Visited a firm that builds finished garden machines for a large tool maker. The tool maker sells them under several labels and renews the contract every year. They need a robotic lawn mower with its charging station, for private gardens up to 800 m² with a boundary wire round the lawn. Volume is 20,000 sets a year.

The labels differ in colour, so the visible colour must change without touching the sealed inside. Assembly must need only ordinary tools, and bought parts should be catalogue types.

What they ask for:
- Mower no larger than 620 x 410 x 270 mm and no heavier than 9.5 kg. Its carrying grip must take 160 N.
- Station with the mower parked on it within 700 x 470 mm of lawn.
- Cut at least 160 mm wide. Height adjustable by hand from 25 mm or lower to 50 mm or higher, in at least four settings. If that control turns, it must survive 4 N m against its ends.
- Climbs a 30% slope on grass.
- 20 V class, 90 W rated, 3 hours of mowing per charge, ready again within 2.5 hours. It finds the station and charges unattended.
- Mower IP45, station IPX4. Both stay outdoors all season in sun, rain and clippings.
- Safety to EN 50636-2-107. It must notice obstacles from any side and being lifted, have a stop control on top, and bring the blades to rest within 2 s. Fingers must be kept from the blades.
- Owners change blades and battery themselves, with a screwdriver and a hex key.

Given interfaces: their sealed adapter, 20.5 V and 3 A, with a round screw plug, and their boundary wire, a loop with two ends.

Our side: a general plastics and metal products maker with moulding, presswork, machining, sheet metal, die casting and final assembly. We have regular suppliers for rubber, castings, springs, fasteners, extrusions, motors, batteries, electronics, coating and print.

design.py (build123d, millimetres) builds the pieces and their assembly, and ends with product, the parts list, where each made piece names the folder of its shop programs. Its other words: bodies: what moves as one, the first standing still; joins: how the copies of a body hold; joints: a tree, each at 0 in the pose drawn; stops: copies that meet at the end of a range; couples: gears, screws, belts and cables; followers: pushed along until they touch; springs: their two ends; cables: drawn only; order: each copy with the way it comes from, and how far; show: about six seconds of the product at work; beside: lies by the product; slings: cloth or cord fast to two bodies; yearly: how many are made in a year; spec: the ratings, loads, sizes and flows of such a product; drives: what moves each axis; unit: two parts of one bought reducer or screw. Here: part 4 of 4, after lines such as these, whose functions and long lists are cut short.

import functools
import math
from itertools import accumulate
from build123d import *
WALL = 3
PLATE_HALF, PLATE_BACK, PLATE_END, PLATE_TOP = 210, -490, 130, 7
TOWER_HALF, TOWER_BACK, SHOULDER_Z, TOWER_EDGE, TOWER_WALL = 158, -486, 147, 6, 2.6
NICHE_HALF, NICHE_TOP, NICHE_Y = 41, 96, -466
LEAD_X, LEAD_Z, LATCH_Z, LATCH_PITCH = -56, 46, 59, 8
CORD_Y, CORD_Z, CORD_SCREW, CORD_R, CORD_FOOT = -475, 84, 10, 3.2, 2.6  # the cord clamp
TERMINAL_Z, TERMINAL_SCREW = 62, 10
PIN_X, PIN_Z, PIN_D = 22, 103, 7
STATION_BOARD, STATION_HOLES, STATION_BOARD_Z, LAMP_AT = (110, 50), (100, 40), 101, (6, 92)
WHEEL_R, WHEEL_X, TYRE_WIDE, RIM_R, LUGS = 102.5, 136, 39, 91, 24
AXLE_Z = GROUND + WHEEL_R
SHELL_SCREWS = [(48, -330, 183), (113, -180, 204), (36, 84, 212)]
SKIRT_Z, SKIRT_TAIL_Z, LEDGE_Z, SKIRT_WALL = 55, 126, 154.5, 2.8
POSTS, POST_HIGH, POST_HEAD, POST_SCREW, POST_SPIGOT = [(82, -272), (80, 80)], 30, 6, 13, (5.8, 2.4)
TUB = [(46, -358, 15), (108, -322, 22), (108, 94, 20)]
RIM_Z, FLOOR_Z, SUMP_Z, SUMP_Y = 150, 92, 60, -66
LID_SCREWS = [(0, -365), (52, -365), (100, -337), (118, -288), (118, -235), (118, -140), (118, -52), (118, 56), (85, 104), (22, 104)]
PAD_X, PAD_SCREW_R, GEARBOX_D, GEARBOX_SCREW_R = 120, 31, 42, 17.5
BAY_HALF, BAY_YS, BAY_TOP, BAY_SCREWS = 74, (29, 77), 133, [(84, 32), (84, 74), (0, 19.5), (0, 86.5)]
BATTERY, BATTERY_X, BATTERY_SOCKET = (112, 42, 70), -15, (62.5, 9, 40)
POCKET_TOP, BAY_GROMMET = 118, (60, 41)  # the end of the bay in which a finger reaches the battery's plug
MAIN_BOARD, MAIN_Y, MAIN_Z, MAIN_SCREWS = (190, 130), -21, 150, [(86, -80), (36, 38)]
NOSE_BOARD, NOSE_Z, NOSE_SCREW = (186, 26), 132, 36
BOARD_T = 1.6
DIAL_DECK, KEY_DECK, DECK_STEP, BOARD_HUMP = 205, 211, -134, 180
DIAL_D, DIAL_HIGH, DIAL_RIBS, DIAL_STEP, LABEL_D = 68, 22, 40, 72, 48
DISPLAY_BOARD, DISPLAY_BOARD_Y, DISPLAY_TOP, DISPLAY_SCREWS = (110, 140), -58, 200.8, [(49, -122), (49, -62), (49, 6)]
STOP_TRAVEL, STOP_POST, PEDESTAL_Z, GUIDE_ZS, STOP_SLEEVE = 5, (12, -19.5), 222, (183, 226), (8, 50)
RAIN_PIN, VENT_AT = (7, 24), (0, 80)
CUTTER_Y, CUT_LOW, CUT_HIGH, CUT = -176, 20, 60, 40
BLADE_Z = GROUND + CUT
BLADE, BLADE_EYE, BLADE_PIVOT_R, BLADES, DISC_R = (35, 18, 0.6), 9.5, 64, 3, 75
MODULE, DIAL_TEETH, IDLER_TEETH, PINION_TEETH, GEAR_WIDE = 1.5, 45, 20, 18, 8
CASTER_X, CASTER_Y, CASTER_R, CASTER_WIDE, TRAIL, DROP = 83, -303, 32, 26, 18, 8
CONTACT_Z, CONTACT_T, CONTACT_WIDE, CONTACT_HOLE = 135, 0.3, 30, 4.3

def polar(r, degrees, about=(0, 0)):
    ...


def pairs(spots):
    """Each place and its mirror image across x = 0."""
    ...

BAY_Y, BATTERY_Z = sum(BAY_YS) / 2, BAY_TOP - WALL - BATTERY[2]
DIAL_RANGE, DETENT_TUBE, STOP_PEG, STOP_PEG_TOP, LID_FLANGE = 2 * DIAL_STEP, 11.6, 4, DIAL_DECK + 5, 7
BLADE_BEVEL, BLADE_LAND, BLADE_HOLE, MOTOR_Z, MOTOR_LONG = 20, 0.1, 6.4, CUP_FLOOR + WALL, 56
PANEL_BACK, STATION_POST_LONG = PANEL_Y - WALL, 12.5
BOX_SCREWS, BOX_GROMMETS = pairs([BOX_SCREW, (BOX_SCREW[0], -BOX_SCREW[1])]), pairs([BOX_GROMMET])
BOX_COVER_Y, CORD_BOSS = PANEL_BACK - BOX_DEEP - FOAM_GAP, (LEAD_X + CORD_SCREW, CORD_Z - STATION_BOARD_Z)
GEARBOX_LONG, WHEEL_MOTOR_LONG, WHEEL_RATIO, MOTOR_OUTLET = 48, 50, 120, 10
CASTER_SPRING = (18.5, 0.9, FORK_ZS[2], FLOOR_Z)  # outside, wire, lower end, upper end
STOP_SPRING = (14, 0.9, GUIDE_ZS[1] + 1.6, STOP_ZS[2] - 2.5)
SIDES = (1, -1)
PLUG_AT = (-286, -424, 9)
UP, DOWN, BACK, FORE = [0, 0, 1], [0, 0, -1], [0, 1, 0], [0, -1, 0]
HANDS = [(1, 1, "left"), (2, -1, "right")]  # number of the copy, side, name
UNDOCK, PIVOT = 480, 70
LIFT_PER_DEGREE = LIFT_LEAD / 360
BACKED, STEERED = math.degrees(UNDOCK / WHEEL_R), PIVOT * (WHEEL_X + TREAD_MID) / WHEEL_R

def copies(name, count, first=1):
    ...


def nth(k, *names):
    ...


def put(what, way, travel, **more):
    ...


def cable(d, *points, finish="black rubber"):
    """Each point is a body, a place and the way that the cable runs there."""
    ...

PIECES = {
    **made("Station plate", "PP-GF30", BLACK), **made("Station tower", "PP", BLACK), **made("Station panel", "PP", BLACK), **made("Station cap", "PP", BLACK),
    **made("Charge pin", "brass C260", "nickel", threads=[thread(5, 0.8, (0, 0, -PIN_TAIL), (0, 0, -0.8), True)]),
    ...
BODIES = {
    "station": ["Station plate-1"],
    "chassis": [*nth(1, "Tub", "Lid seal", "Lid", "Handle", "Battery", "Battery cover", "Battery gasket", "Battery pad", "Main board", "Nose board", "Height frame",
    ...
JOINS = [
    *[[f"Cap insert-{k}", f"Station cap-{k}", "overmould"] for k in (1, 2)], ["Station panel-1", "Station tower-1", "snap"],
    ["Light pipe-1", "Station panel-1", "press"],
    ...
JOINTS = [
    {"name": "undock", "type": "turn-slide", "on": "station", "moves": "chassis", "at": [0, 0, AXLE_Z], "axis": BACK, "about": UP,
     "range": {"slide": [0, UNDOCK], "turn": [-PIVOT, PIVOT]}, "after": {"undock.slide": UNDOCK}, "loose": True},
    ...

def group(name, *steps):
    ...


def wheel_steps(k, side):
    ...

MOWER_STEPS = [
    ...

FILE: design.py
    put("Dial gear-1", UP, 25), put("Idler gear-1", UP, 25), put("Lift pinion-1", UP, 25), put("Gear cover-1", UP, 20), put(copies("Gear cover screw", 4), UP, 25),
    put("Main board-1", UP, 20), put(copies("Main board screw", 4), UP, 20), put("Lid seal-1", UP, 55),
    group("lid", "Lid-1", put("Keypad-1", UP, 20), put(copies("Electrode O-ring", 2), UP, 20), put(copies("Rain electrode", 2), UP, 20),
          put(copies("Electrode tag", 2), DOWN, 70), put(copies("Electrode nut", 2), DOWN, 70),
          put(copies("Stop O-ring", 2), UP, 10), put(copies("Spring seat", 2), UP, 10), put(copies("Stop spring", 2), UP, 25),
          group("stop button", "Stop button-1", put("Stop magnet-1", DOWN, 10)), put("@stop button", UP, 40), put(copies("Stop sleeve", 2), DOWN, 100),
          put(copies("Stop washer", 2), DOWN, 50), put(copies("Stop screw", 2), DOWN, 110),
          put("Display board-1", DOWN, 60), put(copies("Display screw", 6), DOWN, 65), put("Dial O-ring-1", UP, 15),
          put(copies("Shell post", 4), UP, 20), put(copies("Post washer", 8), UP, 50), put(copies("Post screw", 8), UP, 55), put("Breather-1", UP, 10)),
    put("@lid", UP, 60), put(copies("Lid screw", len(pairs(LID_SCREWS))), UP, 40),
    group("dial", "Dial-1", put(nth(1, "Detent plunger", "Detent ball"), DOWN, 35)), put("@dial", UP, 45), put("Dial screw-1", UP, 60),
    put("Dial label-1", UP, 10),
    put("Handle-1", DOWN, 40), put(copies("Handle screw", 2), DOWN, 45), put("Battery-1", DOWN, 90),
    group("battery cover", "Battery cover-1", put("Battery gasket-1", UP, 15), put("Battery pad-1", UP, 15)), put("@battery cover", DOWN, 20),
    put(copies("Battery screw", len(pairs(BAY_SCREWS))), DOWN, 25), put("Cutter hub-1", DOWN, 30), put("Shaft washer-1", DOWN, 10), put("Shaft screw-1", DOWN, 15),
    put("Hub set screw-1", [1, 0, 0], 170), put("Cutter shield-1", DOWN, 40), put(copies("Shield screw", 4), DOWN, 35),
    group("disc", "Blade disc-1", put(copies("Blade insert", BLADES), UP, 10), put(copies("Blade", BLADES), DOWN, 10), put(copies("Blade screw", BLADES), DOWN, 15)),
    put("@disc", DOWN, 20), put(copies("Disc screw", BLADES), DOWN, 20),
    *[step for k, side, hand in HANDS for step in wheel_steps(k, side)],
    group("cover", "Skirt-1", put("Knock magnet-1", DOWN, 110), put("Magnet screw-1", DOWN, 120), put("Shell-1", UP, 90),
          put(copies("Shell screw", 2 * len(SHELL_SCREWS)), DOWN, 170)), put("@cover", UP, 200),
]
# The leads go through the cover's grommets and are plugged in, and the cord is clamped, while the panel lies on the bench; the cord then drops into the tower's notch
PANEL_STEPS = [
    "Station panel-1", put(copies("Pin O-ring", 2), BACK, 45), put(copies("Charge pin", 2), BACK, 60),
    *[put(copies(name, 2), FORE, 40) for name in ("Pin washer", "Pin nut", "Pin tag", "Pin spring washer", "Tag nut")],
    put("Light pipe-1", BACK, 60), put("Station board-1", FORE, 25), put(copies("Station board screw", 4), FORE, 35),
    group("box cover", "Box cover-1", put("Box gasket-1", BACK, 15), put(copies("Box grommet", 2), FORE, 15)), put("@box cover", FORE, 20),
    put(copies("Box screw", 4), FORE, 30), put("Cord clamp-1", FORE, 15), put("Cord clamp screw-1", FORE, 20),
]
ORDER = [
    {"put": ["Station plate-1"]}, put(copies("Tie bolt", 2), DOWN, 170),
    group("tower", "Station tower-1", put(nth(1, "Wire terminal", "Red lever", "Black lever"), FORE, 35), put(copies("Terminal screw", 2), BACK, 60),
          group("panel", *PANEL_STEPS), put("@panel", BACK, 95)),
    put("@tower", UP, 135), put(copies("Foot screw", 2), UP, 25),
    *[step for k in (1, 2) for step in (group(f"cap {k}", f"Station cap-{k}", put(f"Cap insert-{k}", DOWN, 20)), put(f"@cap {k}", UP, 25))],
    put("Supply plug-1", UP, 20), group("mower", *MOWER_STEPS), put("@mower", BACK, 600),
]

# Supply: a 20.5 V 3 A adapter feeds the station board by its lead. That board pulses the boundary loop, 1 A for a tenth of the time, through the spring
#   terminal, and switches the two charging pins on when the mower's 2k2 draws 5 mA through them. The contacts on the nose lead through the nose board and
#   two pins a pole of its loom to the main board's step-down charger, which needs no controller: 2.8 A up to 20 V, a tenth of that into a flat pack,
#   2.7 A at most from the adapter, and none while the pack is too hot or cold. The station board rests the loop while the mower charges.
# Rails on the main board: 18 V from the battery through a 10 A fuse and the main switch, a FET that the power key closes and the controller holds; off,
#   nothing behind it is live. 3.3 V, 0.4 A from a step-down converter, fed by that rail or by the station, for the controller, radio and sensors.
# Wheel motors, 1 A rated and 2 A peak each, and cutter motor, 3.3 A rated and 5 A peak: a three-phase bridge each; one lead each with three phases and
#   the Hall sensors. They are braked by shorting their windings.
# Stop button: its magnet gives two Hall switches on the display board 26 mT at rest, 63 after 3.2 of its 5 and 110 pressed; they switch between 30 and 63.
#   One goes to the controller. The other clears a latch, as does a reset of the controller or a broken wire; until the controller arms it anew, the latch
#   holds all three bridges enabled and braking. The main switch opens 3 s after the controller lets go of it, when the cutter stands.
# Lift: the same switches under the nose board see 100 mT with the casters up, and 11 once their springs have pushed them down. A lift by the handle
#   shows in the gyro's pitch and in the current of the unloaded wheels.
# Knock: two linear Hall sensors see 2.7 mT at rest; a knock ahead moves both by 0.8, and one at the side parts them by 1.2, with its sign.
#   These and the boundary coils go by the nose loom.
# Keys, display and rain electrodes: on the display board, by its loom. The leads end in keyed plugs, which aren't drawn
PLUG_Y, PLUG_Z, RISER_Y = MAIN_Y - MAIN_BOARD[1] / 2 + 9, MAIN_Z + BOARD_T, MAIN_Y - MAIN_BOARD[1] / 2 - 16
PLUG_XS = {"nose": 65, "left": 39, "battery": 14, "right": -39}
CUTTER_PLUG, DISPLAY_PLUG, NOSE_PLUG, CHARGE_PLUG = (-10, -58), (-40, -8), (57, CASTER_Y + 4), (PIN_X, CASTER_Y - 5)
DISPLAY_LOOM_Y, OUTLET_Z = -30, BLADE_Z + MOTOR_Z + MOTOR_LONG + 6
RAIN_PLUG_Y, STATION_FACE = DISPLAY_BOARD_Y + DISPLAY_BOARD[1] / 2 - 7, PANEL_BACK - STATION_POST_LONG - BOARD_T
LOOP_PLUG, LEAD_PLUG = [(x, STATION_BOARD_Z + y) for x, y in BOX_GROMMETS]  # x and z on the station board
PIN_PLUG = (47, PIN_Z)
BATTERY_PLUG, MOTOR_END = (BATTERY_X + BATTERY_SOCKET[0], BAY_Y + BATTERY_SOCKET[1]), PAD_X - GEARBOX_LONG - WHEEL_MOTOR_LONG - 3
HANK, HANK_SIZE, HANK_TURNS = Pos(-232, -480) * Rot(0, 0, -36), (82, 15), 8


def to_main_board(name):
    """Up in front of the main board and over into a plug on its front edge."""
    x = PLUG_XS[name]
    return [("chassis", (x, RISER_Y, MAIN_Z - 4), UP), ("chassis", (x, RISER_Y, PLUG_Z + 14), UP), ("chassis", (x, (RISER_Y + PLUG_Y) / 2, PLUG_Z + 26.5), BACK),
            ("chassis", (x, PLUG_Y, PLUG_Z + 14), DOWN), ("chassis", (x, PLUG_Y, PLUG_Z), DOWN)]


def hank():
    """The spare length of the supply lead, coiled beside the tower."""
    long, wide = HANK_SIZE
    for k in range(4 * HANK_TURNS + 1):
        (c, s), grow = polar(1, 180 + 90 * k), 4.6 * (k // 4 % 2)
        at, ahead_of = ((HANK * Pos((long + grow) * c - step * s, (wide + grow) * s + step * c)).position for step in (0, 1))
        yield "station", (at.X, at.Y, PLATE_TOP + 3 + 0.65 * k), [round(v, 2) for v in ahead_of - at]


CABLES = [
    # the battery's lead comes through the pocket's roof, and is plugged in from the hatch
    cable(4, ("chassis", (*BATTERY_PLUG, BATTERY_Z + BATTERY_SOCKET[2]), DOWN), ("chassis", (*BATTERY_PLUG, 80), DOWN),
          ("chassis", ((BATTERY_PLUG[0] + BAY_GROMMET[0]) / 2, (BATTERY_PLUG[1] + BAY_GROMMET[1]) / 2, 67.5), [0.5, -0.86, 0]), ("chassis", (*BAY_GROMMET, 80), UP),
          ("chassis", (*BAY_GROMMET, POCKET_TOP + 6), UP), ("chassis", (BAY_GROMMET[0], BAY_GROMMET[1] - 14, 138), FORE),
          ("chassis", (PLUG_XS["battery"], -56, 134), FORE), ("chassis", (PLUG_XS["battery"], RISER_Y + 16, 130), FORE), *to_main_board("battery")),
    *[cable(4, ("chassis", (side * MOTOR_END, 0, AXLE_Z + MOTOR_OUTLET), [-side, 0, 0]), ("chassis", (side * (MOTOR_END - 13), -13, AXLE_Z + MOTOR_OUTLET), FORE),
            ("chassis", (PLUG_XS[hand], RISER_Y + 20, 124), FORE), *to_main_board(hand)) for k, side, hand in HANDS],
    # the cutter's lead lies in a bow that gives the lift its 40
    cable(4, ("cutter lift", (0, CUTTER_Y + 14, OUTLET_Z), BACK), ("cutter lift", (0, CUTTER_Y + 60, OUTLET_Z + 4), BACK), ("chassis", (-4, -98, 168), UP),
          ("chassis", (-22, -84, 190), [-0.7, 0.7, 0]), ("chassis", (-38, -60, 190), BACK), ("chassis", (-24, -44, 188), [1, 0, 0]),
          ("chassis", (*CUTTER_PLUG, PLUG_Z + 16), DOWN), ("chassis", (*CUTTER_PLUG, PLUG_Z), DOWN)),
    cable(4, ("chassis", (*NOSE_PLUG, NOSE_Z), DOWN), ("chassis", (NOSE_PLUG[0], NOSE_PLUG[1] + 20, 112), BACK), ("chassis", (98, -235, 120), BACK),
          ("chassis", (98, -150, 122), BACK), ("chassis", (PLUG_XS["nose"] + 6, RISER_Y - 14, 126), [-0.6, 0.8, 0]), *to_main_board("nose")),
    *[cable(2, ("chassis", (side * PIN_X, TUB[0][1] + 6, CONTACT_Z - 16), DOWN), ("chassis", (side * PIN_X, -332, 104), BACK),
            ("chassis", (side * PIN_X, CHARGE_PLUG[1], 120), UP), ("chassis", (side * PIN_X, CHARGE_PLUG[1], NOSE_Z), UP)) for side in SIDES],
    # the display's loom has a turn to spare, so that the lid lifts far enough to unplug it
    cable(3, ("chassis", (DISPLAY_PLUG[0], DISPLAY_LOOM_Y, DISPLAY_TOP - BOARD_T), DOWN), ("chassis", (DISPLAY_PLUG[0], DISPLAY_LOOM_Y, 188), DOWN),
          ("chassis", (-53, DISPLAY_LOOM_Y, 176), [-1, 0, 0]), ("chassis", (-67, -16, 176), BACK), ("chassis", (-67, 10, 176), BACK), ("chassis", (-53, 24, 176), [1, 0, 0]),
          ("chassis", (-30, 24, 176), [1, 0, 0]), ("chassis", (-14, 8, 176), FORE), ("chassis", (-28, DISPLAY_PLUG[1], 176), [-1, 0, 0]),
          ("chassis", (*DISPLAY_PLUG, PLUG_Z + 12), DOWN), ("chassis", (*DISPLAY_PLUG, PLUG_Z), DOWN)),
    *[cable(1.5, ("chassis", (side * (RAIN_PIN[0] + 16), RAIN_PIN[1], KEY_DECK - WALL - 2), [side, 0, 0]), ("chassis", (side * 32, 21, 196), DOWN),
            ("chassis", (side * 16, 10, 184), [-side, 0, 0]), ("chassis", (side, RAIN_PLUG_Y, DISPLAY_TOP - BOARD_T), UP)) for side in SIDES],
    cable(4.5, ("station", (LEAD_PLUG[0], STATION_FACE, LEAD_PLUG[1]), FORE), ("station", (LEAD_PLUG[0], BOX_COVER_Y - 2, LEAD_PLUG[1]), FORE),
          ("station", (LEAD_PLUG[0] - 8.4, CORD_Y, LEAD_PLUG[1] - 11.2), [-0.6, 0, -0.8]), ("station", (LEAD_X, CORD_Y, CORD_Z + 5), DOWN),
          ("station", (LEAD_X, CORD_Y, LEAD_Z + 15), DOWN),
          ("station", (LEAD_X, TOWER_BACK - 4, LEAD_Z), FORE), ("station", (-108, -554, 2.3), [-0.8, -0.6, 0]), ("station", (-230, -600, 2.3), [-1, 0, 0]),
          ("station", (-385, -470, 2.3), BACK), ("station", (-345, -385, 2.3), [1, 0, 0]), ("station", (-300, -400, 5), FORE), *hank(),
          ("station", (-290, -470, 34), [0.8, -0.6, 0]), ("station", (-236, -462, 36), BACK), ("station", PLUG_AT, [-1, 0, 0])),
    *[cable(2, ("station", (side * PIN_X, PANEL_BACK - 5.5, PIN_Z - 16), DOWN), ("station", (side * (PIN_X + 8), PANEL_BACK - 5, PIN_Z - 24), [side, 0, 0]),
            ("station", (side * PIN_PLUG[0], PANEL_BACK - 4, PIN_Z - 8), UP), ("station", (side * PIN_PLUG[0], STATION_FACE + BOARD_T, PIN_PLUG[1]), FORE)) for side in SIDES],
    # the loop's two-core lead hangs in a bight, so that the panel can lie before the tower while it is joined to the terminal
    cable(4, ("station", (LOOP_PLUG[0], STATION_FACE, LOOP_PLUG[1]), FORE), ("station", (LOOP_PLUG[0], BOX_COVER_Y - 2, LOOP_PLUG[1]), FORE),
          ("station", (LOOP_PLUG[0] + 14, CORD_Y, LOOP_PLUG[1]), [1, 0, 0]), ("station", (96, -466, 88), DOWN), ("station", (62, -444, 50), [-1, 0, 0]),
          ("station", (16, -440, 56), [-1, 0, 0.2]), ("station", (0, NICHE_Y + 6, TERMINAL_Z), FORE)),
]

product = {
    "name": "Robotic lawn mower on its charging station",
    "yearly": 20000,
    "pieces": PIECES,
    "bodies": BODIES,
    "joins": JOINS,
    "joints": JOINTS,
    "drives": [*[{"joint": f"{hand} wheel", "by": nth(k, "Wheel stator", "Wheel rotor"), "rated": 2.5, "peak": 5, "speed": 174} for k, side, hand in HANDS],
               {"joint": "cutter", "by": ["Cutter stator-1", "Cutter rotor-1"], "rated": 0.2, "peak": 0.3, "speed": 2800 * 6}],
    "couples": [*[{"follows": f"{hand} rotor", "drive": f"{hand} wheel", "ratio": WHEEL_RATIO, "between": nth(k, "Wheel rotor", "Wheel shaft"), "unit": True}
                  for k, side, hand in HANDS],
                {"follows": "idler", "drive": "dial", "ratio": -DIAL_TEETH / IDLER_TEETH, "between": ["Idler gear-1", "Dial gear-1"]},
                {"follows": "lift screw", "drive": "idler", "ratio": -IDLER_TEETH / PINION_TEETH, "between": ["Lift pinion-1", "Idler gear-1"]},
                {"follows": "lift nut", "drive": "lift screw", "ratio": -LIFT_PER_DEGREE, "between": ["Nut pin-1", "Lift screw-1"]}],
    "followers": [{"joint": "cutter lift", "between": ["Motor cup-1", "Lift nut-1"], "toward": -1},
                  {"joint": "detent", "between": ["Detent ball-1", "Lid-1"], "toward": -1},
                  *[{"joint": f"{hand} caster.slide", "between": [f"Caster wheel-{k}", "Station plate-1"], "toward": -1} for k, side, hand in HANDS]],
    "stops": [{"joint": "dial", "at": at, "between": ["Dial-1", "Lid-1"]} for at in (-DIAL_RANGE, DIAL_RANGE)]
    + [{"joint": "stop", "at": 0, "between": ["Stop washer-1", "Lid-1"]}, {"joint": "stop", "at": STOP_TRAVEL, "between": ["Stop button-1", "Lid-1"]}],
    "springs": [*[{"copy": f"Caster spring-{k}", "from": [f"{hand} caster", [side * CASTER_X, CASTER_Y, CASTER_SPRING[2]]],
                   "to": ["chassis", [side * CASTER_X, CASTER_Y, CASTER_SPRING[3]]]} for k, side, hand in HANDS],
                *[{"copy": f"Stop spring-{k}", "from": ["chassis", [x, y, STOP_SPRING[2]]], "to": ["stop", [x, y, STOP_SPRING[3]]]}
                  for k, (x, y) in enumerate(pairs([STOP_POST]), 1)],
                *[{"copy": f"Shell post-{k}", "from": ["chassis", [x, y, RIM_Z + WALL]], "to": ["knock", [x, y, RIM_Z + WALL + POST_HIGH + SKIRT_WALL + POST_HEAD]]}
                  for k, (x, y) in enumerate(pairs(POSTS), 1)]],
    "slings": [["Bellows-1", "chassis", "cutter lift"]],  # it folds between the two, and never comes taut
    "beside": ["Supply plug-1"],
    "cables": CABLES,
    "order": ORDER,
    "show": [{"move": {"dial": -DIAL_RANGE}, "seconds": 1},
             {"move": {"undock.slide": UNDOCK, "left wheel": -BACKED, "right wheel": -BACKED, "left caster wheel": -BACKED * WHEEL_R / CASTER_R,
                       "right caster wheel": -BACKED * WHEEL_R / CASTER_R}, "seconds": 2},
             {"move": {"dial": DIAL_STEP, "cutter": -720, "left caster.turn": 75, "right caster.turn": 105}, "seconds": 1},
             {"move": {"undock.turn": PIVOT, "left wheel": -BACKED - STEERED, "right wheel": -BACKED + STEERED, "cutter": -3600}, "seconds": 1.6, "steady": True},
             {"move": {"stop": STOP_TRAVEL, "cutter": -3960}, "seconds": 0.5}],
    "spec": {"grams": 10000, "volts": 20, "watts": 90, "ip": 45, "run_hours": 3,  # 8200 g of mower, and an estimate of 1800 g for the station
             "work": [{"drive": "dial", "by": "hand", "out": "cutter lift", "travel": CUT_HIGH - CUT_LOW, "newtons": 12}],
             "loads": [{"on": "Handle-1", "newtons": 160, "way": BACK}, {"joint": "dial", "newton_metres": 4}]},
}
